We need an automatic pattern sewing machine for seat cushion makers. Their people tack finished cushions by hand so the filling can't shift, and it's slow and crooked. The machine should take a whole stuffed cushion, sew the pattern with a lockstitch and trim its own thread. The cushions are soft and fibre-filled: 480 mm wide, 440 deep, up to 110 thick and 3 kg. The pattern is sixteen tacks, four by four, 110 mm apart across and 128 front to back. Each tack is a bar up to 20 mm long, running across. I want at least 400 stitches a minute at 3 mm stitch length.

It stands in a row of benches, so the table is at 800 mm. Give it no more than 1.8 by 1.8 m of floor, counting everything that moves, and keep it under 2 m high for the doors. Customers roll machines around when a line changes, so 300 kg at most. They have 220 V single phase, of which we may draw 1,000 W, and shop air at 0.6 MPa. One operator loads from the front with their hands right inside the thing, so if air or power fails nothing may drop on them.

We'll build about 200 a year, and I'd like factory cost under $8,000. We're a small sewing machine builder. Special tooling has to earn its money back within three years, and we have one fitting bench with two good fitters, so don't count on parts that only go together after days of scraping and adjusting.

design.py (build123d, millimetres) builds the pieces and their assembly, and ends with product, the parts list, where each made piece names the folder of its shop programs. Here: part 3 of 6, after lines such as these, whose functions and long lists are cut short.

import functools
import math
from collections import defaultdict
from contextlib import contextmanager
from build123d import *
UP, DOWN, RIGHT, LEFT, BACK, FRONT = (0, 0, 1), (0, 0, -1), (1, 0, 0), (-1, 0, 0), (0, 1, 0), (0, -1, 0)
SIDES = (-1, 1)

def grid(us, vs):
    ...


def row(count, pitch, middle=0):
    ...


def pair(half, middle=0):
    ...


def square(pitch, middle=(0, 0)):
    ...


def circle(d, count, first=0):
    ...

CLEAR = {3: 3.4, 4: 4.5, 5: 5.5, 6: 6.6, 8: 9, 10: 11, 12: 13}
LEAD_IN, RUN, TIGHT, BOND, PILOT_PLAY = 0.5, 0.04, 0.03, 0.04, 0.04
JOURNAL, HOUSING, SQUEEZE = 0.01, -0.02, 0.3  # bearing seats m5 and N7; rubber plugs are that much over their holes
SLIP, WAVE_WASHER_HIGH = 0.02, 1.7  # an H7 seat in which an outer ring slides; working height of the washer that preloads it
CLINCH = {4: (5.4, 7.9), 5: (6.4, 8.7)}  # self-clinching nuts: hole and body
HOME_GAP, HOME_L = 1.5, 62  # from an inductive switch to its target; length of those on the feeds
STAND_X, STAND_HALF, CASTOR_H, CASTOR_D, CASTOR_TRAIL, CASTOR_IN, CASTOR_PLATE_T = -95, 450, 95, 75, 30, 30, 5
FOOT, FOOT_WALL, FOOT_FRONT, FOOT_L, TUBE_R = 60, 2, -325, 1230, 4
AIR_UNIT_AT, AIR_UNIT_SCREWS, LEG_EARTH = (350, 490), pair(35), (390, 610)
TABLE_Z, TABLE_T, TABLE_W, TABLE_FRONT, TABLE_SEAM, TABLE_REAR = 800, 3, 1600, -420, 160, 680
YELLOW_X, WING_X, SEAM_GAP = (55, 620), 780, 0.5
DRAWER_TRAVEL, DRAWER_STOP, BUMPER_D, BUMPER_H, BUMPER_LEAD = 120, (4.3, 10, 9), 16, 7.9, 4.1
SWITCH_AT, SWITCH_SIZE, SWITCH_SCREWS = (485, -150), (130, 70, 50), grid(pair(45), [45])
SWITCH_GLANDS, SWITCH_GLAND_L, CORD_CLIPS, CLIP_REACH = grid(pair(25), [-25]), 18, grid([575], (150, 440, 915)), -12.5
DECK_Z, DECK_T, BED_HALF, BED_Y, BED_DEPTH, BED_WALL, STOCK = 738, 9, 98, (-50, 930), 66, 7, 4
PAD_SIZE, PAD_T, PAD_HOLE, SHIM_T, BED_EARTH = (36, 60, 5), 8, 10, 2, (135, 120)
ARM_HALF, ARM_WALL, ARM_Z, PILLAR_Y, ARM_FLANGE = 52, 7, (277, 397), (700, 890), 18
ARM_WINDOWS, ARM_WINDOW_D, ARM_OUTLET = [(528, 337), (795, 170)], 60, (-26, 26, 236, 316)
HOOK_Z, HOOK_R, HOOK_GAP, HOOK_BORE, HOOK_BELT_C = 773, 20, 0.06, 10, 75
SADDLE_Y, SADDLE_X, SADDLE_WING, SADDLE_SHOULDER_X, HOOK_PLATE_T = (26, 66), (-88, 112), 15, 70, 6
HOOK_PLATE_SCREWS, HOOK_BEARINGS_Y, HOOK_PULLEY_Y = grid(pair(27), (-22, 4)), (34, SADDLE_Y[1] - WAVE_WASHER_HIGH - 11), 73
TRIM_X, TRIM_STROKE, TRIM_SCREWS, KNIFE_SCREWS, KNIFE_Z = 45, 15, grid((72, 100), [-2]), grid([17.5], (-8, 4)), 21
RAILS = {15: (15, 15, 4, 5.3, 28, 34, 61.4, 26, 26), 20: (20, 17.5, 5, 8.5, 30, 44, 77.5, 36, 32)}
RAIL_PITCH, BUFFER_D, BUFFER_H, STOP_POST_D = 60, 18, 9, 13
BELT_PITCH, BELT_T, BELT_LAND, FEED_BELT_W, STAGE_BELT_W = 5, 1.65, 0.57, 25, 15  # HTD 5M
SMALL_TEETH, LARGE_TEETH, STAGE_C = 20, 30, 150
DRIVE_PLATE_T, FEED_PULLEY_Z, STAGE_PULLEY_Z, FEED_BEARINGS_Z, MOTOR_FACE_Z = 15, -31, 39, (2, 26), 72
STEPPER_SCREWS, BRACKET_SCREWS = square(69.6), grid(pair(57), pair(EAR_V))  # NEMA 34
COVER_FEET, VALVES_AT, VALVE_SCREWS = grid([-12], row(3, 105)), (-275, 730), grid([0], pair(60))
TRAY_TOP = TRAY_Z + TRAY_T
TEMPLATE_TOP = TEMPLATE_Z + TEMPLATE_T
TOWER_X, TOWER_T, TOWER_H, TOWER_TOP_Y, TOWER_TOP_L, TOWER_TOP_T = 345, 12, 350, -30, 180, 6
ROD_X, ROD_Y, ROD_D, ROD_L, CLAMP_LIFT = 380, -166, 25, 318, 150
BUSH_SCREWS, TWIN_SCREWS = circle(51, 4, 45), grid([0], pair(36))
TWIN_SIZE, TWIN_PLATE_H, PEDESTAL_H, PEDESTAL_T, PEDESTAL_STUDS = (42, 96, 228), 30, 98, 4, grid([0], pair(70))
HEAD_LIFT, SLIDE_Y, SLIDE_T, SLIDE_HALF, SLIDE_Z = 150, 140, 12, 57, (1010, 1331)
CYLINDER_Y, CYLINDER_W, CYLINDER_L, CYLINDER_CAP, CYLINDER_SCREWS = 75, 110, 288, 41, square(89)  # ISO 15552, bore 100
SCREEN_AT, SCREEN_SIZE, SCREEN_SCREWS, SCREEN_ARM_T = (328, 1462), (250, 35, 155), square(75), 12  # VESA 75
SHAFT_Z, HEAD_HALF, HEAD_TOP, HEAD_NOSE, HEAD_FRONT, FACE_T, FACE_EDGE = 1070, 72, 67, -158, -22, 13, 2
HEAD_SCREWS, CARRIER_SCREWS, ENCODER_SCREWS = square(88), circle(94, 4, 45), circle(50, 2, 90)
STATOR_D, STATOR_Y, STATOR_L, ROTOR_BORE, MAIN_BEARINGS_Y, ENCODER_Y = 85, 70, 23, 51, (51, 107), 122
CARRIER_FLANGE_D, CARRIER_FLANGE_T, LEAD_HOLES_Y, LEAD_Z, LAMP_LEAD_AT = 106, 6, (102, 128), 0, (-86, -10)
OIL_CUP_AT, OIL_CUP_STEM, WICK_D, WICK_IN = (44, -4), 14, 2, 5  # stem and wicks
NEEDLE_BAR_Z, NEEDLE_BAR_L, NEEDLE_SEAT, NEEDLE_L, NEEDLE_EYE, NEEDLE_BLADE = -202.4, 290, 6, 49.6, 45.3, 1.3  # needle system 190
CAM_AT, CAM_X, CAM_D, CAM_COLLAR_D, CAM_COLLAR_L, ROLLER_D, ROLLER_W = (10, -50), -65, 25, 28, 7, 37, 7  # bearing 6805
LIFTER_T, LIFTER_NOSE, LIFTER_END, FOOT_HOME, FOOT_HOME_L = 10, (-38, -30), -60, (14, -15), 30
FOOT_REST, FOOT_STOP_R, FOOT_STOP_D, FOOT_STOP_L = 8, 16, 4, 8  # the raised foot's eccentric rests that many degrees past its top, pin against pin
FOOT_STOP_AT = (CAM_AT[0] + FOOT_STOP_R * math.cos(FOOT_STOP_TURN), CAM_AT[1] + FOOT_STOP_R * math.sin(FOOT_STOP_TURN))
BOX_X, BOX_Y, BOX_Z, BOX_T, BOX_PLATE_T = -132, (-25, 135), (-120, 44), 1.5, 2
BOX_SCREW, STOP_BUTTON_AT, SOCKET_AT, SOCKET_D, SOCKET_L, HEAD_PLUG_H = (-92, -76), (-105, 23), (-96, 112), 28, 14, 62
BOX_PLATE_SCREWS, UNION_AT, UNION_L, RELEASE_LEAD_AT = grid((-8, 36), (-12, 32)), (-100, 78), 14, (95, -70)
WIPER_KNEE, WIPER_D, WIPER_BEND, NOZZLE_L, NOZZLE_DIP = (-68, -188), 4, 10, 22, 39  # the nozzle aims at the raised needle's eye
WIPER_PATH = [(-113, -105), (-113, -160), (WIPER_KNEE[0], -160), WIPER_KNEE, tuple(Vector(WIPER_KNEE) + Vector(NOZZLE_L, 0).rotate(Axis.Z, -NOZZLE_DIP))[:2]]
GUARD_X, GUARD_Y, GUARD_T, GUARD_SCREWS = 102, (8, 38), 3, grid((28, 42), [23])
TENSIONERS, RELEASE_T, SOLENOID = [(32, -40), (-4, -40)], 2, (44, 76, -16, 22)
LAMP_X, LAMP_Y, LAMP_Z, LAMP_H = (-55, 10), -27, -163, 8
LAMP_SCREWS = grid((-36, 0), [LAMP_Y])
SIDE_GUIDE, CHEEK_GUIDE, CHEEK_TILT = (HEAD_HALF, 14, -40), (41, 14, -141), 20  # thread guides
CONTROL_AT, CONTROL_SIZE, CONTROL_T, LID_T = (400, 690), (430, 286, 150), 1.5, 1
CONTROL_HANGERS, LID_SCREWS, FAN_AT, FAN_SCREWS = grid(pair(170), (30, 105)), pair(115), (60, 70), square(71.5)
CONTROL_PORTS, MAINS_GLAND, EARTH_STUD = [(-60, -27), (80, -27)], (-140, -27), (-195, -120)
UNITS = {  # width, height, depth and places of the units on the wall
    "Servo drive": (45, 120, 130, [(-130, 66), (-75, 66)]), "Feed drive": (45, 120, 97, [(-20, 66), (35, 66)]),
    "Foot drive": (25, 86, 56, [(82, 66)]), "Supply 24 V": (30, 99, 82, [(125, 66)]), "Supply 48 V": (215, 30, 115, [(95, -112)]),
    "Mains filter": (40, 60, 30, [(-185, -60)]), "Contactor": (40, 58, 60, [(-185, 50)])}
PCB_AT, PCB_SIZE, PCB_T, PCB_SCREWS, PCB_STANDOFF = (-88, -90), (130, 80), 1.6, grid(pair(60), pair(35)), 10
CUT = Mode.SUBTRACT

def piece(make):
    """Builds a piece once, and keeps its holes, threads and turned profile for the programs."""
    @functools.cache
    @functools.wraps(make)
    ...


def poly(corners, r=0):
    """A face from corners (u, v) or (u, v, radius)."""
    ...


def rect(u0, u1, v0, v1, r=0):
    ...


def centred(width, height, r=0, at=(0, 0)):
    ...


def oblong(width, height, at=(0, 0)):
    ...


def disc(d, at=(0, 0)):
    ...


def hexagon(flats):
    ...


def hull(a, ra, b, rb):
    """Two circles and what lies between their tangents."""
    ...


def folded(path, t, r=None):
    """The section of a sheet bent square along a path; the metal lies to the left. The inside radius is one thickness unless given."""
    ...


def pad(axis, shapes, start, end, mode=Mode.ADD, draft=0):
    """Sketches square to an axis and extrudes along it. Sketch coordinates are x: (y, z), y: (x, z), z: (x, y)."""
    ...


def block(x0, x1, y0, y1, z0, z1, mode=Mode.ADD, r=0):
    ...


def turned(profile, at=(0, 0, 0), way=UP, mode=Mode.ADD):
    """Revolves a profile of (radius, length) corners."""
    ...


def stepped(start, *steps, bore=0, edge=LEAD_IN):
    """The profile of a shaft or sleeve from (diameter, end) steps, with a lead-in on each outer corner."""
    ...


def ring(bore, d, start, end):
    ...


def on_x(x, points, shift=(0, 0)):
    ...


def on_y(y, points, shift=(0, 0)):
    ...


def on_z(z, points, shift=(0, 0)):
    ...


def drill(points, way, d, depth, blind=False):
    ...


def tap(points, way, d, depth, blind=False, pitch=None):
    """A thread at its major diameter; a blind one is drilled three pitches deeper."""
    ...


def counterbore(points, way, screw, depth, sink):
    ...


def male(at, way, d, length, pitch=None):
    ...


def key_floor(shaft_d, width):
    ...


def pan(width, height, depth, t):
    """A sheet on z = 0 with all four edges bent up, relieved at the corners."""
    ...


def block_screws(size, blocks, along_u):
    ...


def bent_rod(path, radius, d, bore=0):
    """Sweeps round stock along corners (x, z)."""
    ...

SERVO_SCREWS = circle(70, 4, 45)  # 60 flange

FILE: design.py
@piece
def make_wiper_tube():
    with BuildPart() as tube:
        bent_rod(WIPER_PATH, WIPER_BEND, WIPER_D, WIPER_D - 2)
    return tube.part


FOOT_MOTOR_SCREWS = square(31)  # NEMA 17


@piece
def make_foot_motor_plate():
    front, rear, ear = BOX_Y[0] + BOX_T, BOX_Y[1] - BOX_T, BOX_SCREW[0] + HEAD_HALF
    with BuildPart() as plate:
        pad("z", folded([(ear - 8, front), (0, front), (0, rear), (ear - 8, rear)], BOX_PLATE_T), *pair(14, BOX_SCREW[1]))
        pad("x", rect(front + 6, rear - 6, BOX_Z[0] + 3, BOX_Z[1] - 3, 3), -BOX_PLATE_T, 0)
        pad("x", [disc(22.2, CAM_AT), oblong(60, 16, (LEAD_HOLES_Y[0] + 21, LEAD_Z))], -BOX_PLATE_T, 0, CUT)
        drill(on_x(0, FOOT_MOTOR_SCREWS, CAM_AT), LEFT, CLEAR[3], BOX_PLATE_T)
        drill(on_x(0, [FOOT_STOP_AT]), LEFT, FOOT_STOP_D, BOX_PLATE_T)
        drill(on_x(0, BOX_PLATE_SCREWS), LEFT, CLEAR[4], BOX_PLATE_T)
        drill(on_x(0, [FOOT_HOME, RELEASE_LEAD_AT]), LEFT, CLEAR[8], BOX_PLATE_T)
        drill([(ear, front, BOX_SCREW[1])], BACK, CLINCH[4][0], BOX_PLATE_T)
        drill([(ear, rear, BOX_SCREW[1])], FRONT, CLINCH[4][0], BOX_PLATE_T)
    return plate.part


@piece
def make_stop_box():
    (front, rear), (low, high), rim, relief = BOX_Y, BOX_Z, -HEAD_HALF - 2.5, 2 * BOX_T + 0.5
    with BuildPart() as box:
        pad("z", folded([(rim, rear), (BOX_X, rear), (BOX_X, front), (rim, front)], BOX_T), low + relief, high - relief)
        pad("y", folded([(rim, high), (BOX_X, high), (BOX_X, low), (rim, low)], BOX_T), front + relief, rear - relief)
        for y in (front, rear - BOX_T):  # the end flanges close the corners
            block(BOX_X + relief + 1, rim, y, y + BOX_T, low, high)
        drill(on_y(front, [BOX_SCREW]), BACK, CLEAR[4], rear - front)
        drill(on_y(front, [STOP_BUTTON_AT]), BACK, 16.2, BOX_T)
        drill(on_z(high, [SOCKET_AT]), DOWN, SOCKET_D + 0.2, BOX_T)
        drill(on_z(high, [UNION_AT]), DOWN, 12.2, BOX_T)
        drill([(WIPER_PATH[0][0], 0, low)], UP, WIPER_D + 0.2, BOX_T)
        drill([(*LAMP_LEAD_AT, low)], UP, 6, BOX_T)
    return box.part


@piece
def make_take_up_guard():
    with BuildPart() as guard:
        pad("y", folded([(GUARD_X - 15, -88), (GUARD_X, -88), (GUARD_X, GUARD_T), (GUARD_SCREWS[0][0] - 8, GUARD_T)], GUARD_T), *GUARD_Y)
        drill(on_z(0, GUARD_SCREWS), UP, CLEAR[4], GUARD_T)
    return guard.part


# ---------------------------------------------------------------- control box
def unit_ears(name):
    width, height = UNITS[name][:2]
    return grid([0], pair(height / 2 + 6)) if height > width else grid(pair(width / 2 - 20), [height / 2 + 6])


def unit_screws(z):
    return [p for name, unit in UNITS.items() for at in unit[3] for p in on_z(z, unit_ears(name), at)]


@piece
def make_control_box():
    width, height, depth = CONTROL_SIZE
    with BuildPart() as box:
        pan(width, height, depth, CONTROL_T)
        pad("x", [oblong(5, 80, (v, 70)) for v in row(12, 14)], -width / 2, -width / 2 + CONTROL_T, CUT)
        pad("x", [oblong(6, 56, (v, FAN_AT[1])) for v in row(6, 10, FAN_AT[0])], width / 2 - CONTROL_T, width / 2, CUT)
        drill(on_x(width / 2, FAN_SCREWS, FAN_AT), LEFT, CLEAR[4], CONTROL_T)
        drill(on_y(height / 2, CONTROL_HANGERS), FRONT, CLEAR[6], CONTROL_T)
        drill(on_z(0, CONTROL_PORTS), UP, 32, CONTROL_T)
        drill(on_z(0, PCB_SCREWS, PCB_AT), UP, 4.2, CONTROL_T)
        drill(on_z(0, [EARTH_STUD]), UP, 5, CONTROL_T)
        drill(on_z(0, [MAINS_GLAND]), UP, 16.2, CONTROL_T)
        drill(unit_screws(0), UP, CLINCH[4][0], CONTROL_T)
        for side in SIDES:
            drill(on_x(side * width / 2, grid(LID_SCREWS, [depth - 10])), (-side, 0, 0), CLINCH[4][0], CONTROL_T)
    return box.part


@piece
def make_control_lid():
    half = CONTROL_SIZE[0] / 2 + LID_T
    with BuildPart() as lid:
        pad("y", folded([(half, -20), (half, 2 * LID_T), (-half, 2 * LID_T), (-half, -20)], LID_T), *pair(CONTROL_SIZE[1] / 2 - 1))
        drill(on_x(half, grid(LID_SCREWS, [-10])), LEFT, CLEAR[4], 2 * half)
        drill(on_z(LID_T, [EARTH_STUD]), UP, 5, LID_T)
    return lid.part


@piece
def make_main_board():
    with BuildPart() as board:
        pad("z", centred(*PCB_SIZE), 0, PCB_T)
        drill(on_z(0, PCB_SCREWS), UP, 3.2, PCB_T)
    return board.part


# ---------------------------------------------------------------- standard parts
CAP_HEAD, BUTTON_HEAD = {3: 5.5, 4: 7, 5: 8.5, 6: 10, 8: 13, 10: 16}, {3: 5.7, 4: 7.6, 5: 9.5, 6: 10.5, 8: 14}
NUTS = {"M4": (4, 7, 3.2), "M5": (5, 8, 4.7), "M6": (6, 10, 5.2), "M8": (8, 13, 6.8), "M12": (12, 18, 10.8),
        "M8x1": (8, 13, 4), "M20x1.5": (20, 30, 10)}
WASHERS = {5: (5.3, 10, 1), 6: (6.4, 12, 1.6)}
LARGE_WASHER = (8.4, 24, 2)
BEARING_RINGS = {6001: ((12, 17.1, 8), (17.2, 28, 8)), 6202: ((15, 21.4, 11), (21.5, 35, 11)), 6805: ((CAM_D, 28.8, ROLLER_W), (28.9, ROLLER_D, ROLLER_W))}  # bore, diameter and width of the inner and outer half


def shank(d, length):
    tip = min(0.12 * d, 0.6)
    return [(0, -length), (d / 2 - tip, -length), (d / 2, tip - length)]


@piece
def make_cap_screw(d, length):
    r = CAP_HEAD[d] / 2
    with BuildPart() as screw:
        turned([*shank(d, length), (d / 2, 0), (r, 0), (r, 0.9 * d), (0.9 * r, d), (0, d)])
        pad("z", hexagon(0.8 * d), d, 0.45 * d, CUT)
    return screw.part


@piece
def make_button_screw(d, length):
    r = BUTTON_HEAD[d] / 2
    with BuildPart() as screw:
        turned([*shank(d, length), (d / 2, 0), (r, 0), (r, 0.08 * d), (0.62 * r, 0.55 * d, 0.45 * d), (0, 0.55 * d)])
        pad("z", hexagon(0.6 * d), 0.55 * d, 0.2 * d, CUT)
    return screw.part


@piece
def make_countersunk_screw(d, length):
    with BuildPart() as screw:
        turned([*shank(d, length), (d / 2, -0.62 * d), (1.12 * d, 0), (0, 0)])
        pad("z", hexagon(0.6 * d), 0, -0.44 * d, CUT)
    return screw.part


@piece
def make_set_screw(d, length):
    with BuildPart() as screw:
        turned([*shank(d, length), (d / 2, 0), (0, 0)])
        pad("z", hexagon(0.5 * d), 0, -0.39 * length, CUT)
    return screw.part


@piece
def make_tapping_screw(d, length):
    with BuildPart() as screw:
        turned([(0, -length), (0.4, -length), (d / 2, 0.8 * d - length), (d / 2, 0), (0.95 * d, 0), (0.95 * d, 0.83 * d, 1.5), (0, 0.83 * d)])
        pad("z", [centred(4, 0.9), centred(0.9, 4)], d, 0.4 * d, CUT)
    return screw.part


@piece
def make_nut(size):
    d, flats, height = NUTS[size]
    with BuildPart() as nut:
        pad("z", hexagon(flats), 0, height)
        pad("z", disc(d), 0, height, CUT)
    return nut.part


@piece
def make_clinch_nut(d):
    neck, body = (size / 2 for size in CLINCH[d])
    with BuildPart() as nut:
        turned([(d / 2, -0.9), (neck, -0.9), (neck, 0), (body, 0), (body, 2), (d / 2, 2)])
    return nut.part


@piece
def make_sleeve(bore, d, length):
    """Washers, spacers, bushes, buffers and bearing rings."""
    with BuildPart() as sleeve:
        turned(ring(bore, d, 0, length))
    return sleeve.part


@piece
def make_pin(d, length):
    with BuildPart() as pin:
        turned(stepped(0, (d, length), edge=0.3))
    return pin.part


@piece
def make_key(width, length):
    with BuildPart() as key:
        pad("z", oblong(length, width), 0, width)
        chamfer(key.edges().filter_by(Plane.XY), (width - 2) / 10)
    return key.part


@piece
def make_shoulder_screw():
    with BuildPart() as screw:
        turned([*shank(5, 14.2), (2.5, -6.2), (2.98, -6.2), (2.98, 0), (5, 0), (5, 4), (4.5, 4.5), (0, 4.5)])
        pad("z", hexagon(3), 4.5, 2, CUT)
        male((0, 0, -6.2), DOWN, 5, 8)
    return screw.part


@piece
def make_shaft_seal():
    with BuildPart() as seal:
        turned([(7.5, 0), (13, 0), (13, 7), (11.5, 7), (11.5, 2), (9.5, 2), (9.5, 6), (7.5, 6)])
    return seal.part


WAVE_WASHER_OD = 34.6  # outer diameter
WAVE_WASHER_ID = 29  # inner diameter
WAVE_WASHER_T = 0.4  # sheet thickness


def waved_circle(radius):
    turns = [math.radians(10 * i) for i in range(36)]
    wave = (WAVE_WASHER_HIGH - WAVE_WASHER_T) / 2
    return Edge.make_spline([(radius * math.cos(a), radius * math.sin(a), wave + wave * math.cos(3 * a)) for a in turns], periodic=True)


def make_wave_washer():
    with BuildPart() as washer:
        sheet = Face.make_surface_from_curves(waved_circle(WAVE_WASHER_ID / 2), waved_circle(WAVE_WASHER_OD / 2))  # the waved underside
        extrude(sheet, amount=WAVE_WASHER_T, dir=UP)
    return washer.part


@piece
def make_shim_pack():
    with BuildPart() as shims:
        pad("z", centred(35, 30, 2), 0, SHIM_T)
        pad("z", oblong(39, 9, (15, 0)), 0, SHIM_T, CUT)
    return shims.part


@piece
def make_drawer_bumper():
    with BuildPart() as bumper:
        turned([(0, 0), (BUMPER_D / 2, 0), (BUMPER_D / 2, BUMPER_H, 7.5), (0, BUMPER_H)])
    return bumper.part


@piece
def make_cable_tie(bundle):
    with BuildPart() as tie:
        turned(ring(bundle, bundle + 2.4, -1.8, 1.8))
        block(bundle / 2 + 0.2, bundle / 2 + 4.6, -3.2, 3.2, -3.1, 3.1, r=1)
    return tie.part


@piece
def make_grommet(bore, wall, lip):
    r, groove, rim = bore / 2, bore / 2 + 2, bore / 2 + 2 + lip
    with BuildPart() as grommet:
        turned([(r, -2), (rim, -2, 1), (rim, 0), (groove, 0), (groove, wall), (rim, wall), (rim, wall + 2, 1), (r, wall + 2)])
    return grommet.part


@piece
def make_bundle_grommet():  # its inserts, which grip each lead, are left off
    x0, x1, y0, y1 = ARM_OUTLET
    with BuildPart() as grommet:
        for more, low, high, mode in ((SQUEEZE / 2, -ARM_WALL, 0, Mode.ADD), (4, 0, 3, Mode.ADD), (-2, -ARM_WALL, 3, CUT)):
            block(x0 - more, x1 + more, y0 - more, y1 + more, low, high, mode, r=12 + more)
    return grommet.part


CABLE_GLAND_D = 16  # entry thread, major diameter
CABLE_GLAND_TL = 8  # length of the entry thread, from the hexagon
CABLE_GLAND_RING = 1  # sealing ring under the hexagon, squeezed
CABLE_GLAND_S = 19  # spanner size of body and dome nut
CABLE_GLAND_H = 23  # height above the panel, tightened
CABLE_GLAND_HEX = 5.5  # top of the body's hexagon above the panel
CABLE_GLAND_NECK = 16.1  # neck inside the dome nut
CABLE_GLAND_SEAL = 13.2  # outside of the seal
CABLE_GLAND_CMAX = 10  # thickest cable
CABLE_GLAND_NS = 22  # spanner size of the locknut
CABLE_GLAND_NT = 5  # thickness of the locknut
CABLE_GLAND_PANEL = 2  # panel between sealing ring and locknut, as drawn


def cable_gland_helper(s, z, h):
    with BuildPart() as hexagon:
        with Locations((0, 0, z)):
            Cylinder(0.578 * s, h, align=(Align.CENTER, Align.CENTER, Align.MIN))
        chamfer(hexagon.faces().sort_by(Axis.Z)[-1].edges(), 0.05 * s)
        with BuildSketch(Plane.XY.offset(z)):
            RegularPolygon(s / 2, 6, major_radius=False)
        extrude(amount=h, mode=Mode.INTERSECT)
    return hexagon.part

def make_cable_gland_body():
    r, top, end = CABLE_GLAND_D / 2, 0.66 * CABLE_GLAND_H, CABLE_GLAND_RING - CABLE_GLAND_TL
    with BuildPart() as body:
        add(cable_gland_helper(CABLE_GLAND_S, CABLE_GLAND_RING, CABLE_GLAND_HEX - CABLE_GLAND_RING))
        with BuildSketch(Plane.XZ):  # entry thread below, neck for the dome nut above
            Polygon((0, end), (r - 0.7, end), (r, end + 0.7), (r, CABLE_GLAND_RING + 0.5), (CABLE_GLAND_NECK / 2, CABLE_GLAND_RING + 0.5), (CABLE_GLAND_NECK / 2, top), (0, top), align=None)
        revolve(axis=Axis.Z)
        with BuildSketch(Plane.XZ):  # cable bore, and the pocket of the seal
            Polygon((0, -CABLE_GLAND_TL - 1), (CABLE_GLAND_CMAX / 2 + 0.4, -CABLE_GLAND_TL - 1), (CABLE_GLAND_CMAX / 2 + 0.4, CABLE_GLAND_HEX), (CABLE_GLAND_SEAL / 2, CABLE_GLAND_HEX), (CABLE_GLAND_SEAL / 2, top + 1), (0, top + 1), align=None)
        revolve(axis=Axis.Z, mode=Mode.SUBTRACT)
    return body.part


def make_cable_gland_seal():
    with BuildPart() as seal:
        with BuildSketch(Plane.XZ):
            Polygon((CABLE_GLAND_CMAX / 2, CABLE_GLAND_HEX), (CABLE_GLAND_SEAL / 2 - 0.05, CABLE_GLAND_HEX), (CABLE_GLAND_SEAL / 2 - 0.05, 0.7 * CABLE_GLAND_H), (CABLE_GLAND_CMAX / 2 + 0.6, 0.93 * CABLE_GLAND_H), (CABLE_GLAND_CMAX / 2, 0.93 * CABLE_GLAND_H), align=None)
        revolve(axis=Axis.Z)
        with BuildSketch():  # the sealing ring under the hexagon
            Circle(CABLE_GLAND_S / 2)
            Circle(CABLE_GLAND_D / 2 + 0.1, mode=Mode.SUBTRACT)
        extrude(amount=CABLE_GLAND_RING)
    return seal.part


def make_cable_gland_dome_nut():
    low, mouth = CABLE_GLAND_HEX + 1, CABLE_GLAND_CMAX / 2 + 0.7
    with BuildPart() as nut:
        add(cable_gland_helper(CABLE_GLAND_S, low, 0.64 * CABLE_GLAND_H - low))
        with BuildSketch(Plane.XZ):  # the rounded dome
            with BuildLine():
                Polyline((0, low), (0.48 * CABLE_GLAND_S, low), (0.48 * CABLE_GLAND_S, 0.7 * CABLE_GLAND_H))
                RadiusArc((0.48 * CABLE_GLAND_S, 0.7 * CABLE_GLAND_H), (mouth + 0.5, CABLE_GLAND_H), -0.42 * CABLE_GLAND_S)
                Polyline((mouth + 0.5, CABLE_GLAND_H), (0, CABLE_GLAND_H), (0, low))
            make_face()
        revolve(axis=Axis.Z)
        with BuildSketch(Plane.XZ):  # thread, then the cone that squeezes the seal
            Polygon((0, low - 1), (CABLE_GLAND_NECK / 2 + 0.05, low - 1), (CABLE_GLAND_NECK / 2 + 0.05, 0.67 * CABLE_GLAND_H), (CABLE_GLAND_SEAL / 2, 0.7 * CABLE_GLAND_H + 0.1), (mouth, 0.93 * CABLE_GLAND_H), (mouth, CABLE_GLAND_H + 1), (0, CABLE_GLAND_H + 1), align=None)
        revolve(axis=Axis.Z, mode=Mode.SUBTRACT)
    return nut.part


def make_cable_gland_locknut():
    with BuildPart() as nut:
        add(cable_gland_helper(CABLE_GLAND_NS, CABLE_GLAND_PANEL, CABLE_GLAND_NT), rotation=(180, 0, 0))
        Cylinder(CABLE_GLAND_D / 2 + 0.05, 4 * CABLE_GLAND_H, mode=Mode.SUBTRACT)
    return nut.part


P_CLIP_D = 8  # diameter of the cable, pipe or hose that it holds
P_CLIP_W = 12  # width of the steel band
P_CLIP_T = 0.8  # thickness of the band
P_CLIP_LINER = 1.5  # thickness of the rubber under the band
P_CLIP_BEND = 1.5  # inner radius of the upper leg's bend
P_CLIP_HOLE = 5.3  # screw hole
P_CLIP_HX = 12.5  # from the bundle's axis to the screw
P_CLIP_END = 18.5  # from the bundle's axis to the legs' end
P_CLIP_RUN = 4.7  # straight rubber on the lower leg
P_CLIP_ARC = 281  # how far the rubber goes round the loop
P_CLIP_WIDE = 14.4  # width over the rubber


def make_p_clip_band():
    r, b = P_CLIP_D / 2 + P_CLIP_LINER + P_CLIP_T / 2, P_CLIP_BEND + P_CLIP_T / 2  # to the middle of the band: the loop, the upper leg's bend
    zl, zu = r + P_CLIP_T / 2, 1.5 * P_CLIP_T + 0.2
    fall = math.asin((zl - zu - b) / (r + b))
    xb = (r + b) * math.cos(fall)
    deg = math.degrees(fall)
    with BuildPart() as band:
        with BuildLine(Plane.XZ) as path:
            Line((P_CLIP_END, P_CLIP_T / 2), (0, P_CLIP_T / 2))
            CenterArc((0, zl), r, -90, -270 - deg)
            CenterArc((xb, zu + b), b, 180 - deg, 90 + deg)
            Line((xb, zu), (P_CLIP_END, zu))
        with BuildSketch(Plane(origin=(P_CLIP_END, 0, P_CLIP_T / 2), x_dir=(0, 1, 0), z_dir=(-1, 0, 0))):
            Rectangle(P_CLIP_W, P_CLIP_T)
        sweep(path=path.line)
        with Locations((P_CLIP_HX, 0)):
            Cylinder(P_CLIP_HOLE / 2, 10, mode=Mode.SUBTRACT)
        fillet(band.edges().filter_by(Axis.Z).group_by(Axis.X)[-1], 0.4 * P_CLIP_W)  # the legs' rounded ends
    return band.part


def make_p_clip_liner():
    r = P_CLIP_D / 2 + P_CLIP_LINER  # the band's inside
    zl = r + P_CLIP_T
    with BuildPart() as liner:
        with BuildSketch(Plane.YZ) as channel:  # a channel that grips the band's edges
            with Locations((0, (P_CLIP_T + P_CLIP_LINER - 0.8) / 2)):
                Rectangle(P_CLIP_WIDE, P_CLIP_T + P_CLIP_LINER + 0.8)
            with Locations((0, P_CLIP_T / 2)):
                Rectangle(P_CLIP_W + 0.1, P_CLIP_T + 0.1, mode=Mode.SUBTRACT)
            with Locations((0, -0.5)):
                Rectangle(P_CLIP_W - 4, 1.2, mode=Mode.SUBTRACT)
        extrude(amount=P_CLIP_RUN)
        revolve(channel.sketch, axis=Axis((0, 0, zl), (0, 1, 0)), revolution_arc=P_CLIP_ARC)
        split(bisect_by=Plane.XY)  # the screw presses the lips flat on the face below
    return liner.part


GUIDE_EYE = 10


@piece
def make_thread_guide():
    with BuildPart() as guide:
        turned([*shank(4, 8), (2, 6), (3, 7), (3, GUIDE_EYE + 4, 2), (0, GUIDE_EYE + 4)])
        drill([(3, 0, GUIDE_EYE)], LEFT, 2.5, 6)
        male((0, 0, 4), DOWN, 4, 12)
    return guide.part


@piece
def make_hole_plug():
    r = (14 + SQUEEZE) / 2
    with BuildPart() as plug:
        turned([(0, -7), (6.5, -7), (r, -6), (r, 0), (8.5, 0), (8.5, 1.5, 1.2), (0, 1.5)])
    return plug.part


@piece
def make_window_plug(bore):
    r = ARM_WINDOW_D / 2 - 1.8 + SQUEEZE
    with BuildPart() as plug:
        turned([(bore / 2, 0), (r - 3, 0), (r - 3, -6), (r, -6), (r, 0), (r + 4, 0), (r + 4, 3, 2), (bore / 2, 3)])
    return plug.part


@piece
def make_tube_plug():  # its ribs are left off
    inside = FOOT - 2 * FOOT_WALL
    with BuildPart() as plug:
        pad("z", centred(FOOT, FOOT, TUBE_R), 0, 5)
        pad("z", centred(inside, inside, TUBE_R - FOOT_WALL), 0, -14)
        pad("z", centred(inside - 5, inside - 5, 2), 0, -14, CUT)
    return plug.part


CASTOR_AXLE = (CASTOR_TRAIL, CASTOR_D / 2 - CASTOR_H)


@piece
def make_castor_fork():
    with BuildPart() as fork:
        pad("y", poly([(-24, -9), (40, -9, 4), (CASTOR_TRAIL + 14, CASTOR_AXLE[1] - 12, 10), (CASTOR_TRAIL - 12, CASTOR_AXLE[1] - 12, 10), (-24, -28, 10)]), -21, 21)
        block(-30, 60, -18, 18, -90, -12, CUT)
        turned([(0, -10), (26, -10), (26, -3, 2), (20, -3), (20, 0), (6, 0), (6, 25), (0, 25)])
        pad("y", poly([(36, -9), (52, -9), (64, -5), (92, -5), (92, -20), (84, -20), (36, -16)]), -22, 22)  # brake pedal
        pad("y", disc(8, CASTOR_AXLE), -21, 21)
        for side in SIDES:
            pad("y", Pos(*CASTOR_AXLE) * hexagon(13), side * 21, side * 26)
        male((0, 0, 0), UP, 12, 25)
    return fork.part


@piece
def make_castor_wheel():
    r = CASTOR_D / 2
    with BuildPart() as wheel:
        turned([(4.05, -17.5), (10, -17.5), (10, -9), (26, -9), (26, -16), (r, -16, 5), (r, 16, 5), (26, 16), (26, 9), (10, 9), (10, 17.5), (4.05, 17.5)])
    return wheel.part


def rail_section(size, play):
    w, h = RAILS[size][0] / 2 + play, RAILS[size][1]
    half = [(w, 0), (w, 0.45 * h), (w - 2, 0.58 * h), (w - 2, 0.68 * h), (w, 0.8 * h), (w, h + play)]
    return poly(half + [(-u, v) for u, v in half[::-1]])


@piece
def make_rail(size, holes, length):
    _, height, screw, sink = RAILS[size][:4]
    with BuildPart() as rail:
        pad("x", rail_section(size, 0), *pair(length / 2))
        counterbore(on_z(height, grid(row(holes, RAIL_PITCH), [0])), DOWN, screw, height, sink)
    return rail.part


def guide_block(size):
    screw, _, height, width, length = RAILS[size][2:7]
    with BuildPart() as runner:
        block(*pair(length / 2 - 11), *pair(width / 2), 4.6, height)
        block(*pair(length / 2), *pair(width / 2 - 0.5), 4.6, height - 1.2)  # end caps and wipers
        pad("x", rail_section(size, 0.05), *pair(length / 2), CUT)
        tap(on_z(height, block_screws(size, [(0, 0)], True)), DOWN, screw, screw + 2)
    return runner.part


@piece
def make_guide_block_15():
    return guide_block(15)


@piece
def make_guide_block_20():
    return guide_block(20)


def land_radius(teeth):
    return round(teeth * BELT_PITCH / 2 / math.pi - BELT_LAND, 2)


def pulley(teeth, length, bore, key=0):
    r = land_radius(teeth)
    with BuildPart() as wheel:
        turned(stepped(0, (2 * r + 5, 1.5), (2 * r, length - 1.5), (2 * r + 5, length), bore=bore, edge=0))
        pad("z", [disc(3.1, at) for at in circle(2 * r - 1.2, teeth)], 1.5, length - 1.5, CUT)
        if key:
            block(0, key_floor(bore, key) + key + 0.3, *pair(key / 2), 0, length, CUT)
            tap([(0, r, length / 2)], FRONT, 4, r - bore / 2 + 1)
    return wheel.part


@piece
def make_motor_pulley():
    return pulley(SMALL_TEETH, 20, 14, 5)


@piece
def make_stage_pulley():
    return pulley(LARGE_TEETH, 20, 12, 4)


@piece
def make_feed_pulley():
    return pulley(SMALL_TEETH, 29, 12, 4)


@piece
def make_idler_wheel():
    return pulley(SMALL_TEETH, 29, 22)


@piece
def make_belt(teeth, other_teeth, span, width):  # teeth left off
    one, other = land_radius(teeth), land_radius(other_teeth)
    with BuildPart() as belt:
        pad("z", hull((0, 0), one + BELT_T, (span, 0), other + BELT_T), *pair(width / 2))
        pad("z", hull((0, 0), one, (span, 0), other), *pair(width / 2), CUT)
    return belt.part


def flanged_motor(side, length, flange, pilot, screws, screw, cap):
    """A square motor behind z = 0, with an encoder cap and a socket at its tail."""
    with BuildPart() as motor:
        pad("z", centred(side, side, 5), 0, -length)
        pad("z", [centred(24, 24, 6, (u + math.copysign(6, u), v + math.copysign(6, v))) for u, v in screws], -flange, -length, CUT)
        pad("z", centred(side - 18, side - 18, 14), -length, -length - cap)
        pad("z", centred(26, 14, 2), -length - cap, -length - cap - 8)
        pad("z", disc(pilot - PILOT_PLAY), 0, 2)
        pad("z", disc(14.1), 2, 10 - length, CUT)
        pad("z", disc(side / 2 + 1), -flange - 4, 16 - length, CUT)
        drill(on_z(0, screws), DOWN, CLEAR[screw], flange)
    return motor.part


def keyed_rotor(side, length, shaft, key_middle):
    with BuildPart() as rotor:
        turned(stepped(10.1 - length, (14, 17 - length), (side / 2, -14), (14, shaft)))
        pad("x", oblong(5, 18, (0, key_middle)), key_floor(14, 5), key_floor(14, 5) + 5)
    return rotor.part


@piece
def make_feed_motor():
    return flanged_motor(86, 80, 9, 73, STEPPER_SCREWS, 6, 18)


@piece
def make_feed_rotor():
    return keyed_rotor(86, 80, 37, MOTOR_FACE_Z - STAGE_PULLEY_Z - 10)


@piece
def make_hook_motor():
    return flanged_motor(60, 85, 7, 50, SERVO_SCREWS, 5, 20)


@piece
def make_hook_rotor():
    return keyed_rotor(60, 85, 30, HOOK_PULLEY_Y + 10 - SADDLE_Y[1])


STEPPER_NEMA_S = 42.3  # side of the square flange
STEPPER_NEMA_L = 48  # body length behind the flange's face
STEPPER_NEMA_P = 31  # pitch of the four screw holes
STEPPER_NEMA_HOLE = 3  # screw hole: thread's diameter (NEMA 8 to 17, tapped) or through hole (23, 34)
STEPPER_NEMA_DEEP = 4.5  # depth of the screw hole
STEPPER_NEMA_PILOT = 22  # centring boss's diameter
STEPPER_NEMA_PH = 2  # centring boss's height
STEPPER_NEMA_D = 5  # shaft diameter
STEPPER_NEMA_SL = 24  # shaft's length from the flange's face
STEPPER_NEMA_FLAT = 4.5  # from the flat, or the keyway's floor, to the shaft's far side; equal to D if round
STEPPER_NEMA_CUT = 5  # width of the flat or keyway
STEPPER_NEMA_CL = 15  # length of the flat or keyway from the shaft's end
STEPPER_NEMA_FRONT = 8  # front end cap's thickness
STEPPER_NEMA_REAR = 9  # rear end cap's thickness
STEPPER_NEMA_CH = 4.5  # chamfer of the four corners
STEPPER_NEMA_HEAD = 0  # room cut in the corners for screw heads, radius; 0 if the holes are tapped
STEPPER_NEMA_WIRE = 1.2  # lead's outer diameter


def stepper_nema_helper(top, tall):
    """A length of the body behind the flange, with room for the screw heads."""
    with BuildPart() as block:
        with Locations((0, 0, top - tall / 2)):
            Box(STEPPER_NEMA_S, STEPPER_NEMA_S, tall)
        chamfer(block.edges().filter_by(Axis.Z), STEPPER_NEMA_CH)
        if STEPPER_NEMA_HEAD:
            for a in (45, 135, 225, 315):
                with Locations(Location((0, 0, 0), (0, 0, a)) * Location((STEPPER_NEMA_P * 0.7071, 0, top - tall / 2))):
                    Cylinder(STEPPER_NEMA_HEAD, tall, mode=Mode.SUBTRACT)
                    Box(STEPPER_NEMA_S, 2 * STEPPER_NEMA_HEAD, tall, align=(Align.MIN, Align.CENTER, Align.CENTER), mode=Mode.SUBTRACT)
    return block.part


def make_stepper_nema_caps():
    with BuildPart() as caps:
        with Locations((0, 0, -STEPPER_NEMA_FRONT / 2)):
            Box(STEPPER_NEMA_S, STEPPER_NEMA_S, STEPPER_NEMA_FRONT)
        chamfer(caps.edges().filter_by(Axis.Z), STEPPER_NEMA_CH)
        with Locations((0, 0, STEPPER_NEMA_PH / 2)):
            Cylinder(STEPPER_NEMA_PILOT / 2, STEPPER_NEMA_PH)
        with Locations((0, 0, STEPPER_NEMA_PH)):
            Hole(STEPPER_NEMA_D / 2 + 0.1, STEPPER_NEMA_PH + STEPPER_NEMA_FRONT - 1)
            CounterBoreHole(STEPPER_NEMA_D / 2 + 0.1, STEPPER_NEMA_D * 0.9, 0.6, STEPPER_NEMA_PH + 1)  # shallow recess in front of the bearing
        with Locations(*[(x, y, 0) for x in (-STEPPER_NEMA_P / 2, STEPPER_NEMA_P / 2) for y in (-STEPPER_NEMA_P / 2, STEPPER_NEMA_P / 2)]):
            Hole(STEPPER_NEMA_HOLE / 2, STEPPER_NEMA_DEEP)
        add(stepper_nema_helper(STEPPER_NEMA_REAR - STEPPER_NEMA_L, STEPPER_NEMA_REAR))
        with Locations((0, -STEPPER_NEMA_S / 2, STEPPER_NEMA_REAR * 0.6 - STEPPER_NEMA_L)):
            Box(4 * STEPPER_NEMA_WIRE + 1.5, 4, STEPPER_NEMA_WIRE + 1.5, mode=Mode.SUBTRACT)  # where the leads come out
        if not STEPPER_NEMA_HEAD:
            with Locations(*[(x, y, -STEPPER_NEMA_L + 0.6) for x in (-STEPPER_NEMA_P / 2, STEPPER_NEMA_P / 2) for y in (-STEPPER_NEMA_P / 2, STEPPER_NEMA_P / 2)]):
                Cylinder((STEPPER_NEMA_S - STEPPER_NEMA_P) / 4, 1.2, mode=Mode.SUBTRACT)  # the case screws' heads lie in these
    return caps.part


def make_stepper_nema_stator():
    return stepper_nema_helper(-STEPPER_NEMA_FRONT, STEPPER_NEMA_L - STEPPER_NEMA_FRONT - STEPPER_NEMA_REAR)


def make_stepper_nema_shaft():
    low = 1.2 - STEPPER_NEMA_FRONT
    with BuildPart() as shaft:
        with Locations((0, 0, (STEPPER_NEMA_SL + low) / 2)):
            Cylinder(STEPPER_NEMA_D / 2, STEPPER_NEMA_SL - low)
        chamfer(shaft.edges().group_by(Axis.Z)[-1], 0.06 * STEPPER_NEMA_D)
        if STEPPER_NEMA_FLAT < STEPPER_NEMA_D:
            with Locations((0, STEPPER_NEMA_FLAT - STEPPER_NEMA_D / 2, STEPPER_NEMA_SL - STEPPER_NEMA_CL / 2)):
                Box(STEPPER_NEMA_CUT, STEPPER_NEMA_D, STEPPER_NEMA_CL, align=(Align.CENTER, Align.MIN, Align.CENTER), mode=Mode.SUBTRACT)
    return shaft.part


def make_stepper_nema_leads():
    with BuildPart() as leads:  # the first 12 mm of about 300
        with Locations(*[Location((k * STEPPER_NEMA_WIRE * 1.05, -STEPPER_NEMA_S / 2 - 5, STEPPER_NEMA_REAR * 0.6 - STEPPER_NEMA_L), (90, 0, 0)) for k in (-1.5, -0.5, 0.5, 1.5)]):
            Cylinder(STEPPER_NEMA_WIRE / 2, 14)
    return leads.part


@piece
def make_needle_stator():
    r = STATOR_D / 2 - BOND / 2
    with BuildPart() as stator:
        turned([(32.5, -5.5, 2), (39.5, -5.5, 2), (39.5, 0), (r, 0), (r, STATOR_L), (39.5, STATOR_L), (39.5, STATOR_L + 5.5, 2), (32.5, STATOR_L + 5.5, 2),
                (32.5, STATOR_L), (31.5, STATOR_L), (31.5, 0), (32.5, 0)])
    return stator.part


@piece
def make_encoder_case():
    with BuildPart() as case:
        pad("z", disc(40), 0, 16)
        pad("z", oblong(9, 59), 0, 3)
        pad("z", disc(27), 0, 14, CUT)
        drill(on_z(3, ENCODER_SCREWS), DOWN, CLEAR[3], 3)
        drill([(-20, 0, LEAD_HOLES_Y[1] - ENCODER_Y)], RIGHT, CLEAR[3], 8)  # the key reaches the hub's set screw through the lead hole
    return case.part


@piece
def make_encoder_disc():
    with BuildPart() as wheel:
        turned(ring(8.02, 26, -3, 7))
        tap([(-13, 0, 0)], RIGHT, 3, 10)
    return wheel.part


@piece
def make_needle():
    r = NEEDLE_BLADE / 2
    with BuildPart() as needle:
        turned([(0, -NEEDLE_L), (0.05, -NEEDLE_L), (r, 3 - NEEDLE_L), (r, -13), (1, -11), (1, 0), (0, 0)])
        pad("y", oblong(0.5, 1.6, (0, -NEEDLE_EYE)), -1, 1, CUT)
        block(-1, 1, 0.35, 1, 1.3 - NEEDLE_EYE, 5.7 - NEEDLE_EYE, CUT)  # scarf
    return needle.part


@piece
def make_hook():
    with BuildPart() as hook:
        turned([(HOOK_BORE / 2, 12), (17, 12), (17, NEEDLE_BLADE / 2 + HOOK_GAP), (HOOK_R, NEEDLE_BLADE / 2 + HOOK_GAP), (HOOK_R, 14), (10, 14), (10, 25), (HOOK_BORE / 2, 25)])
        pad("y", poly([(-1, 0), (13, 0), (13, 8, 2), (-13, 8, 2), (-13, 4)]), 0, -HOOK_R, CUT)  # the throat leaves the point
        tap([(0, -10, 20)], BACK, 4, 6)
    return hook.part


def needle_way():
    block(-2.5, 2.5, -HOOK_R, -9, -1.5, 1.5, CUT)


@piece
def make_hook_basket():
    with BuildPart() as basket:
        turned([(0, -2.3), (1.5, -2.3), (1.5, 10.5), (14.5, 10.5), (14.5, -5), (16.95, -5), (16.95, 11.9), (0, 11.9)])
        needle_way()
        block(-1.8, 1.8, -HOOK_R, -12, -5, -2.3, CUT)
    return basket.part


@piece
def make_bobbin_case():
    with BuildPart() as case:
        turned([(1.5, -2.3), (14.45, -2.3), (14.45, 10.5), (13.5, 10.5), (13.5, 2), (3, 2), (3, 10.5), (1.5, 10.5)])
        block(-11, 11, -2.5, 2.5, -3.8, -2.3, r=2)  # latch
        needle_way()
    return case.part


@piece
def make_bobbin():
    with BuildPart() as bobbin:
        turned(stepped(2.05, (26, 2.8), (22, 9.7), (26, 10.45), bore=6.05, edge=0))
    return bobbin.part


@piece
def make_tensioner():
    with BuildPart() as tensioner:
        turned([*shank(6, 10), (3, 0), (10, 0), (10, 4), (13, 4), (13, 5), (9, 6), (13, 7), (13, 8), (8, 8), (5, 17), (9, 17), (9, 25, 2), (3, 25), (3, 27), (0, 27)])
        pad("z", [disc(2, at) for at in circle(18.6, 10)], 17, 25, CUT)
        male((0, 0, 0), DOWN, 6, 10)
    return tensioner.part


@piece
def make_tension_release():  # the lever from its plunger to the tensioners' pins is left off
    (rear, z), (front, _) = TENSIONERS
    with BuildPart() as release:
        pad("x", poly([(front - 13, z - 12), (rear + 22, z - 12), (rear + 22, SOLENOID[3]), (rear + 8, SOLENOID[3]), (rear + 8, z + 12), (front - 13, z + 12)], 4), 0, RELEASE_T)
        pad("x", rect(*SOLENOID, 3), RELEASE_T, 28)
        drill(on_x(0, TENSIONERS), RIGHT, 6.2, RELEASE_T)
        drill(on_x(0, [SIDE_GUIDE[1:]]), RIGHT, CLEAR[4], RELEASE_T)
    return release.part


@piece
def make_thread_cone():
    with BuildPart() as cone:
        turned([(6.1, 0), (38, 0), (38, 8), (36, 8), (26, 115), (12, 115), (11, 125), (6.1, 125)])
    return cone.part


@piece
def make_oil_tank():
    neck = TABLE_Z - SEAM_GAP - DECK_Z
    with BuildPart() as tank:
        turned([*shank(6, 8), (3, 0), (15, 0), (15, 32, 3), (5, 32), (5, neck, 0.5), (0, neck)])
        male((0, 0, 0), DOWN, 6, 8)
    return tank.part


@piece
def make_oil_cup():
    with BuildPart() as cup:
        turned([*shank(6, OIL_CUP_STEM), (3, 0), (4.5, 0), (4.5, 3), (6, 3), (6, 11, 1.5), (0, 11)])
        pad("z", hexagon(10), 0, 3)
        male((0, 0, 0), DOWN, 6, OIL_CUP_STEM)
    return cup.part


def proximity_switch(length):
    with BuildPart() as switch:
        turned(stepped(-length, (8, 0)))
        male((0, 0, 0), DOWN, 8, length, 1)
    return switch.part


@piece
def make_home_switch():
    return proximity_switch(HOME_L)


@piece
def make_foot_home_switch():
    return proximity_switch(FOOT_HOME_L)


def twin_barrel(size, bore, rod, stroke, floor, piston):
    """A flat cylinder body with two bores side by side."""
    block(*pair(size[0] / 2), *pair(size[1] / 2), 0, size[2], r=2)
    pad("z", [disc(bore, (0, y)) for y in pair(size[1] / 4)], floor, floor + piston + stroke, CUT)
    pad("z", [disc(rod + 0.1, (0, y)) for y in pair(size[1] / 4)], floor, size[2], CUT)


def twin_rods(size, bore, rod, floor, piston, plate, top):
    pad("z", [disc(bore - 0.1, (0, y)) for y in pair(size[1] / 4)], floor, floor + piston)
    pad("z", [disc(rod, (0, y)) for y in pair(size[1] / 4)], floor, top - plate)
    block(*pair(size[0] / 2 - 1), *pair(size[1] / 2 - 1), top - plate, top, r=2)


def switch_groove(floor):
    half = [(floor, 3.25), (floor + 2.2, 3.25), (floor + 2.2, 2.5), (floor + 3, 2.5)]
    return poly([(u, -v) for u, v in half] + half[::-1])


REED_SCREW_Z = -7
TWIN_Z, TOWER_TOP_Z = TRAY_TOP + PEDESTAL_H, TEMPLATE_TOP + TOWER_H
TWIN_PORTS, G_EIGHTH, G_HALF = (18, 210), (9.73, 0.907), (20.96, 1.814)
TRIM_SIZE, TRIM_MID_Z = (17, 42, 66), -2
TRIM_PORTS = on_x(-TRIM_SIZE[0] / 2, grid([11], (53, 8)))


@piece
def make_clamp_cylinder():
    with BuildPart() as cylinder:
        twin_barrel(TWIN_SIZE, 32, 16, CLAMP_LIFT, 28, 22)
        pad("z", [Rot(0, 0, angle) * switch_groove(TWIN_SIZE[0] / 2 - 3) for angle in (0, 180)], 0, TWIN_SIZE[2], CUT)
        tap(on_z(0, TWIN_SCREWS), UP, 8, 16)
        tap(on_y(TWIN_SIZE[1] / 2, grid([0], TWIN_PORTS)), FRONT, G_EIGHTH[0], 8, pitch=G_EIGHTH[1])
    return cylinder.part


@piece
def make_clamp_piston():
    with BuildPart() as piston:
        twin_rods(TWIN_SIZE, 32, 16, 28, 22, TWIN_PLATE_H, TOWER_TOP_Z - TWIN_Z)
        tap(on_z(TOWER_TOP_Z - TWIN_Z, TWIN_SCREWS), DOWN, 8, 16)
    return piston.part


@piece
def make_trim_cylinder():
    with BuildPart() as cylinder:
        twin_barrel(TRIM_SIZE, 10, 6, TRIM_STROKE, 20, 12)
        drill([(TRIM_SIZE[0] / 2, 0, TRIM_X + TRIM_SIZE[2] - x) for x, _ in TRIM_SCREWS], LEFT, CLEAR[3], TRIM_SIZE[0])
        tap(TRIM_PORTS, RIGHT, 5, 5)
    return cylinder.part


@piece
def make_trim_piston():
    with BuildPart() as piston:
        twin_rods(TRIM_SIZE, 10, 6, 20, 12, 7, TRIM_SIZE[2] + 8)
        tap([(0, TRIM_MID_Z - z, TRIM_SIZE[2] + 8) for _, z in KNIFE_SCREWS], DOWN, 3, 6)
    return piston.part


@piece
def make_lift_front_cap():
    with BuildPart() as cap:
        pad("z", centred(CYLINDER_W, CYLINDER_W, 6), 0, CYLINDER_CAP)
        pad("z", disc(55 - 2 * PILOT_PLAY), 0, -32)
        pad("z", disc(25.1), -32, CYLINDER_CAP, CUT)
        tap(on_z(0, CYLINDER_SCREWS), UP, 10, CYLINDER_CAP)
        tap([(-CYLINDER_W / 2, 0, CYLINDER_CAP / 2)], RIGHT, G_HALF[0], 14, pitch=G_HALF[1])
    return cap.part


@piece
def make_lift_rear_cap():
    with BuildPart() as cap:
        pad("z", centred(CYLINDER_W, CYLINDER_W, 6), 0, CYLINDER_CAP)
        tap(on_z(0, CYLINDER_SCREWS), UP, 10, CYLINDER_CAP)
        tap([(-CYLINDER_W / 2, 0, CYLINDER_CAP / 2)], RIGHT, G_HALF[0], 14, pitch=G_HALF[1])
    return cap.part


@piece
def make_lift_barrel():
    length = CYLINDER_L - 2 * CYLINDER_CAP
    with BuildPart() as barrel:
        turned(ring(100, 105, 0, length))
        block(-5, 5, 51, 55.5, 0, length)
        pad("z", Rot(0, 0, 90) * switch_groove(52.5), 0, length, CUT)
        block(-3.25, 3.25, 52.5, 55.5, *pair(16, length / 2), CUT)  # the switches are put in here
    return barrel.part


@piece
def make_lift_tie_rod():
    length = CYLINDER_L - 2 * CYLINDER_CAP
    with BuildPart() as rod:
        turned(stepped(-20, (10, 0), (12, length), (10, length + 20)))
        male((0, 0, 0), DOWN, 10, 20)
        male((0, 0, length), UP, 10, 20)
    return rod.part


@piece
def make_lift_piston():
    shoulder, height = -51 - HEAD_LIFT, CYLINDER_L - 2 * CYLINDER_CAP - HEAD_LIFT
    with BuildPart() as piston:
        turned(stepped(shoulder - 40, (20, shoulder), (25, CYLINDER_CAP), (99.9, CYLINDER_CAP + height)))
        male((0, 0, shoulder), DOWN, 20, 40, 1.5)
    return piston.part


PILOT_OFFSET, BRANCH_Z, BRANCH_L, TEE_L, CHECK_L = 12, 12, 18, 24, 36


def flow_control(pilot):
    with BuildPart() as valve:
        turned(stepped(-10, (G_HALF[0], 0), (24, 26), (14, 34), (6, 42), (13, 49)))
        pad("x", [disc(17, (0, 15))] + [disc(9, (-PILOT_OFFSET, 15))] * pilot, 0, 36)
        male((0, 0, 0), DOWN, G_HALF[0], 10, G_HALF[1])
    return valve.part


@piece
def make_flow_control():
    return flow_control(pilot=False)


@piece
def make_lift_check_valve():
    return flow_control(pilot=True)


def branched_fitting(length):
    """The 6 mm tube enters its end, the 4 mm pilot tube its side."""
    with BuildPart() as fitting:
        turned(stepped(-6, (G_EIGHTH[0], 0), (12, length)))
        pad("z", hexagon(13), 0, 6)
        pad("x", disc(9, (0, BRANCH_Z)), 0, BRANCH_L)
        drill([(0, 0, -6)], UP, 4, length + 6)
        male((0, 0, 0), DOWN, G_EIGHTH[0], 6, G_EIGHTH[1])
    return fitting.part


@piece
def make_push_in_fitting():
    return branched_fitting(TEE_L)


@piece
def make_clamp_check_valve():
    return branched_fitting(CHECK_L)


@piece
def make_bulkhead_union():
    with BuildPart() as union:
        turned(stepped(-UNION_L, (12, 0), (10, UNION_L)))
        pad("z", hexagon(15), 0, 4)
        drill([(0, 0, -UNION_L)], UP, 2.5, 2 * UNION_L)
        male((0, 0, 0), DOWN, 12, UNION_L, 1)
    return union.part


SMALL_FITTING_H, ELBOW_SEAT, ELBOW_LEG = 16.7, 12, 19


@piece
def make_small_fitting():
    with BuildPart() as fitting:
        turned(stepped(-4, (5, 0), (9.8, SMALL_FITTING_H)))
        pad("z", hexagon(10), 0, 4)
        drill([(0, 0, -4)], UP, 2.5, SMALL_FITTING_H + 4)
        male((0, 0, 0), DOWN, 5, 4)
    return fitting.part


@piece
def make_wiper_elbow():
    with BuildPart() as elbow:
        turned([(0, 0), (5, 0), (5, ELBOW_LEG + 5.5, 0.8), (0, ELBOW_LEG + 5.5)])
        pad("y", disc(9, (0, ELBOW_LEG)), 0, ELBOW_LEG)
        drill([(0, 0, 0)], UP, WIPER_D, ELBOW_SEAT)
    return elbow.part


@piece
def make_earth_lug():
    with BuildPart() as lug:
        pad("z", hull((0, 0), 5, (14, 0), 3), 0, 1)
        pad("z", disc(6, (14, 0)), 1, 9)
        drill([(0, 0, 0)], UP, 5.3, 1)
    return lug.part


@piece
def make_reed_switch():
    with BuildPart() as switch:
        block(0.2, 2.2, -3.2, 3.2, -14, 14)
        block(2.2, 7, -2.45, 2.45, -14, 14)
        tap([(7, 0, REED_SCREW_Z)], LEFT, 3, 7)
    return switch.part


VALVE_PORTS = {name: grid(row(count, 16), [y]) for (name, count), y in zip((("lift", 3), ("clamp", 4), ("trimmer", 2), ("wiper", 1)), row(4, 24))}


@piece
def make_valve_manifold():
    with BuildPart() as manifold:
        block(-15, 15, -68, 68, 0, 3, r=3)
        block(-30, 30, -50, 50, 0, 24)
        for y in row(4, 24):
            block(-32, 32, *pair(11, y), 24, 56)
            block(-58, -33, *pair(10, y), 28, 66, r=3)  # coil
            pad("x", disc(10, (y, 42)), -34, -31)
        pad("z", [disc(12, at) for ports in VALVE_PORTS.values() for at in ports], 56, 70)
        drill(on_z(3, VALVE_SCREWS), DOWN, CLEAR[4], 3)
    return manifold.part


@piece
def make_air_unit():
    with BuildPart() as unit:
        pad("z", rect(-45, 45, -50, 12, 4), 0, 2)
        block(-46, 46, -60, -22, 2, 44, r=4)
        for x in pair(15):
            pad("y", disc(26, (x, 26)), -22, 18)  # regulator knobs
        pad("y", disc(34, (-22, 24)), -60, -125)  # filter bowl
        pad("z", [disc(38, (x, -41)) for x in pair(22)], 44, 60)  # gauges
        block(46, 69, -41, -23, 15, 33, r=2)  # elbow
        pad("z", disc(11, (60, -32)), 33, 60)  # the plug nipple for the shop's air line points out of the leg's open side
        drill(on_z(0, grid(AIR_UNIT_SCREWS, [0])), UP, CLEAR[5], 2)
    return unit.part


SWITCH_KEYS = (-30, -2, 35)


@piece
def make_power_switch():
    width, depth, height = SWITCH_SIZE
    with BuildPart() as case:
        pad("y", rect(*pair(width / 2), -height, 0, 5), *pair(depth / 2))
        block(*pair(width / 2 - 10), 0, SWITCH_SCREWS[0][1] + 10, -3, 0, r=4)
        pad("y", [disc(19, at) for at in SWITCH_GLANDS], depth / 2, depth / 2 + SWITCH_GLAND_L)
        pad("y", centred(32, 22, 2, (SWITCH_KEYS[2], -27)), -depth / 2, 1 - depth / 2, CUT)
        drill(on_z(0, SWITCH_SCREWS), DOWN, CLEAR[4], 3)
    return case.part


@piece
def make_tile(width, height, t):
    """Keys, port flaps and the screen's glass."""
    with BuildPart() as tile:
        pad("y", centred(width, height, 3), 0, -t)
    return tile.part


GLASS_SIZE = (196, 116)


FLAP_X, FLAP_Z, FLAP_SIZE = pair(SCREEN_SIZE[0] / 2 - 12), 12, (13, 20, 3)


@piece
def make_touch_panel():
    width, depth, height = SCREEN_SIZE
    with BuildPart() as panel:
        pad("y", centred(width, height, 9), 0, -depth)
        fillet(panel.edges().group_by(Axis.Y)[0], 3)
        pad("y", centred(GLASS_SIZE[0] + 2.4, GLASS_SIZE[1] + 2.4, 4), -depth, 2 - depth, CUT)
        add([Pos(x, 1.5 - depth, FLAP_Z) * make_tile(*FLAP_SIZE) for x in FLAP_X], mode=CUT)
        tap(on_y(0, SCREEN_SCREWS), FRONT, 4, 9)
    return panel.part


@piece
def make_stop_button():
    with BuildPart() as button:
        pad("z", centred(20, 20, 2), 0, 4)
        pad("z", centred(17, 17, 2), 4, 8)
        pad("z", disc(16), 0, -24)
        male((0, 0, 0), DOWN, 16, 24, 1)
    return button.part


@piece
def make_head_socket():
    with BuildPart() as socket_body:
        turned(stepped(-SOCKET_L, (SOCKET_D, 0), (SOCKET_D + 7, 3), (SOCKET_D, SOCKET_L)))
        male((0, 0, 0), DOWN, SOCKET_D, SOCKET_L, 1.5)
        male((0, 0, 3), UP, SOCKET_D, SOCKET_L - 3, 1.5)
    return socket_body.part


@piece
def make_head_plug():  # its contacts and key are left off
    with BuildPart() as plug:
        turned(stepped(6, (SOCKET_D + 5, 22), (SOCKET_D, HEAD_PLUG_H)))
        tap([(0, 0, 6)], UP, SOCKET_D, SOCKET_L - 6, pitch=1.5)
    return plug.part


def panel_nut(d, pitch, flats):
    with BuildPart() as nut:
        pad("z", hexagon(flats), 0, 4)
        tap([(0, 0, 0)], UP, d, 4, pitch=pitch)
    return nut.part


@piece
def make_button_nut():
    return panel_nut(16, 1, 20)


@piece
def make_socket_nut():
    return panel_nut(SOCKET_D, 1.5, 33)


@piece
def make_union_nut():
    return panel_nut(12, 1, 15)


@piece
def make_needle_lamp():
    with BuildPart() as lamp:
        block(*LAMP_X, *pair(6, LAMP_Y), -LAMP_H, 0, r=2)
        drill(on_z(0, LAMP_SCREWS), DOWN, CLEAR[3], LAMP_H)
    return lamp.part


FOOT_SWITCH_DOUBLE_W = 80  # pedal's width
FOOT_SWITCH_DOUBLE_L = 110  # pedal's length
FOOT_SWITCH_DOUBLE_H = 34  # pedal's top above the floor, free
FOOT_SWITCH_DOUBLE_BASE_W = 182  # base's width
FOOT_SWITCH_DOUBLE_BASE_L = 134  # base's length
FOOT_SWITCH_DOUBLE_HOLE = 4.5  # screw holes
FOOT_SWITCH_DOUBLE_HX = 168  # holes' distance across
FOOT_SWITCH_DOUBLE_HY = 122  # holes' distance along
FOOT_SWITCH_DOUBLE_PITCH = 88  # distance from pedal to pedal
FOOT_SWITCH_DOUBLE_CABLE = 7  # cable's diameter

def make_foot_switch_double_base():
    up, hinge = (Align.CENTER, Align.CENTER, Align.MIN), FOOT_SWITCH_DOUBLE_L / 2 - 7
    with BuildPart() as base:
        Box(FOOT_SWITCH_DOUBLE_BASE_W, FOOT_SWITCH_DOUBLE_BASE_L, 3, align=up)
        fillet(base.edges().filter_by(Axis.Z), 6)
        for x in (-FOOT_SWITCH_DOUBLE_PITCH / 2, FOOT_SWITCH_DOUBLE_PITCH / 2):
            with Locations((x, 1, 0)):
                Box(FOOT_SWITCH_DOUBLE_W - 7, FOOT_SWITCH_DOUBLE_L - 8, FOOT_SWITCH_DOUBLE_H - 11, align=up)  # the switch's housing, under the pedal
            with Locations((x, hinge, 0)):
                Box(FOOT_SWITCH_DOUBLE_W - 16, 7, FOOT_SWITCH_DOUBLE_H - 4.8, align=up)
            with Locations(Location((x, hinge, FOOT_SWITCH_DOUBLE_H - 8), (0, 90, 0))):
                Cylinder(2, FOOT_SWITCH_DOUBLE_W - 1)  # the pedal's pin
        with Locations((0, FOOT_SWITCH_DOUBLE_L / 2 - 8, 0)):
            Box(FOOT_SWITCH_DOUBLE_PITCH - FOOT_SWITCH_DOUBLE_W + 10, 22, FOOT_SWITCH_DOUBLE_H - 17, align=up)  # the wires' way, low between the pedals
        with Locations((0, FOOT_SWITCH_DOUBLE_L / 2 + 7, 0)):
            Box(FOOT_SWITCH_DOUBLE_CABLE + 10, 10, 17, align=up)  # holds the cable, behind the pedals
        with Locations(Location((0, FOOT_SWITCH_DOUBLE_L / 2 + 8, 10), (-90, 0, 0))):
            Cylinder(FOOT_SWITCH_DOUBLE_CABLE / 2 + 2.5, 12, align=up)  # cable gland
            Cylinder(FOOT_SWITCH_DOUBLE_CABLE / 2, 30, align=up)  # the cable, cut short
        with GridLocations(FOOT_SWITCH_DOUBLE_HX, FOOT_SWITCH_DOUBLE_HY, 2, 2):
            Cylinder(FOOT_SWITCH_DOUBLE_HOLE / 2, 8, mode=Mode.SUBTRACT)
    return base.part
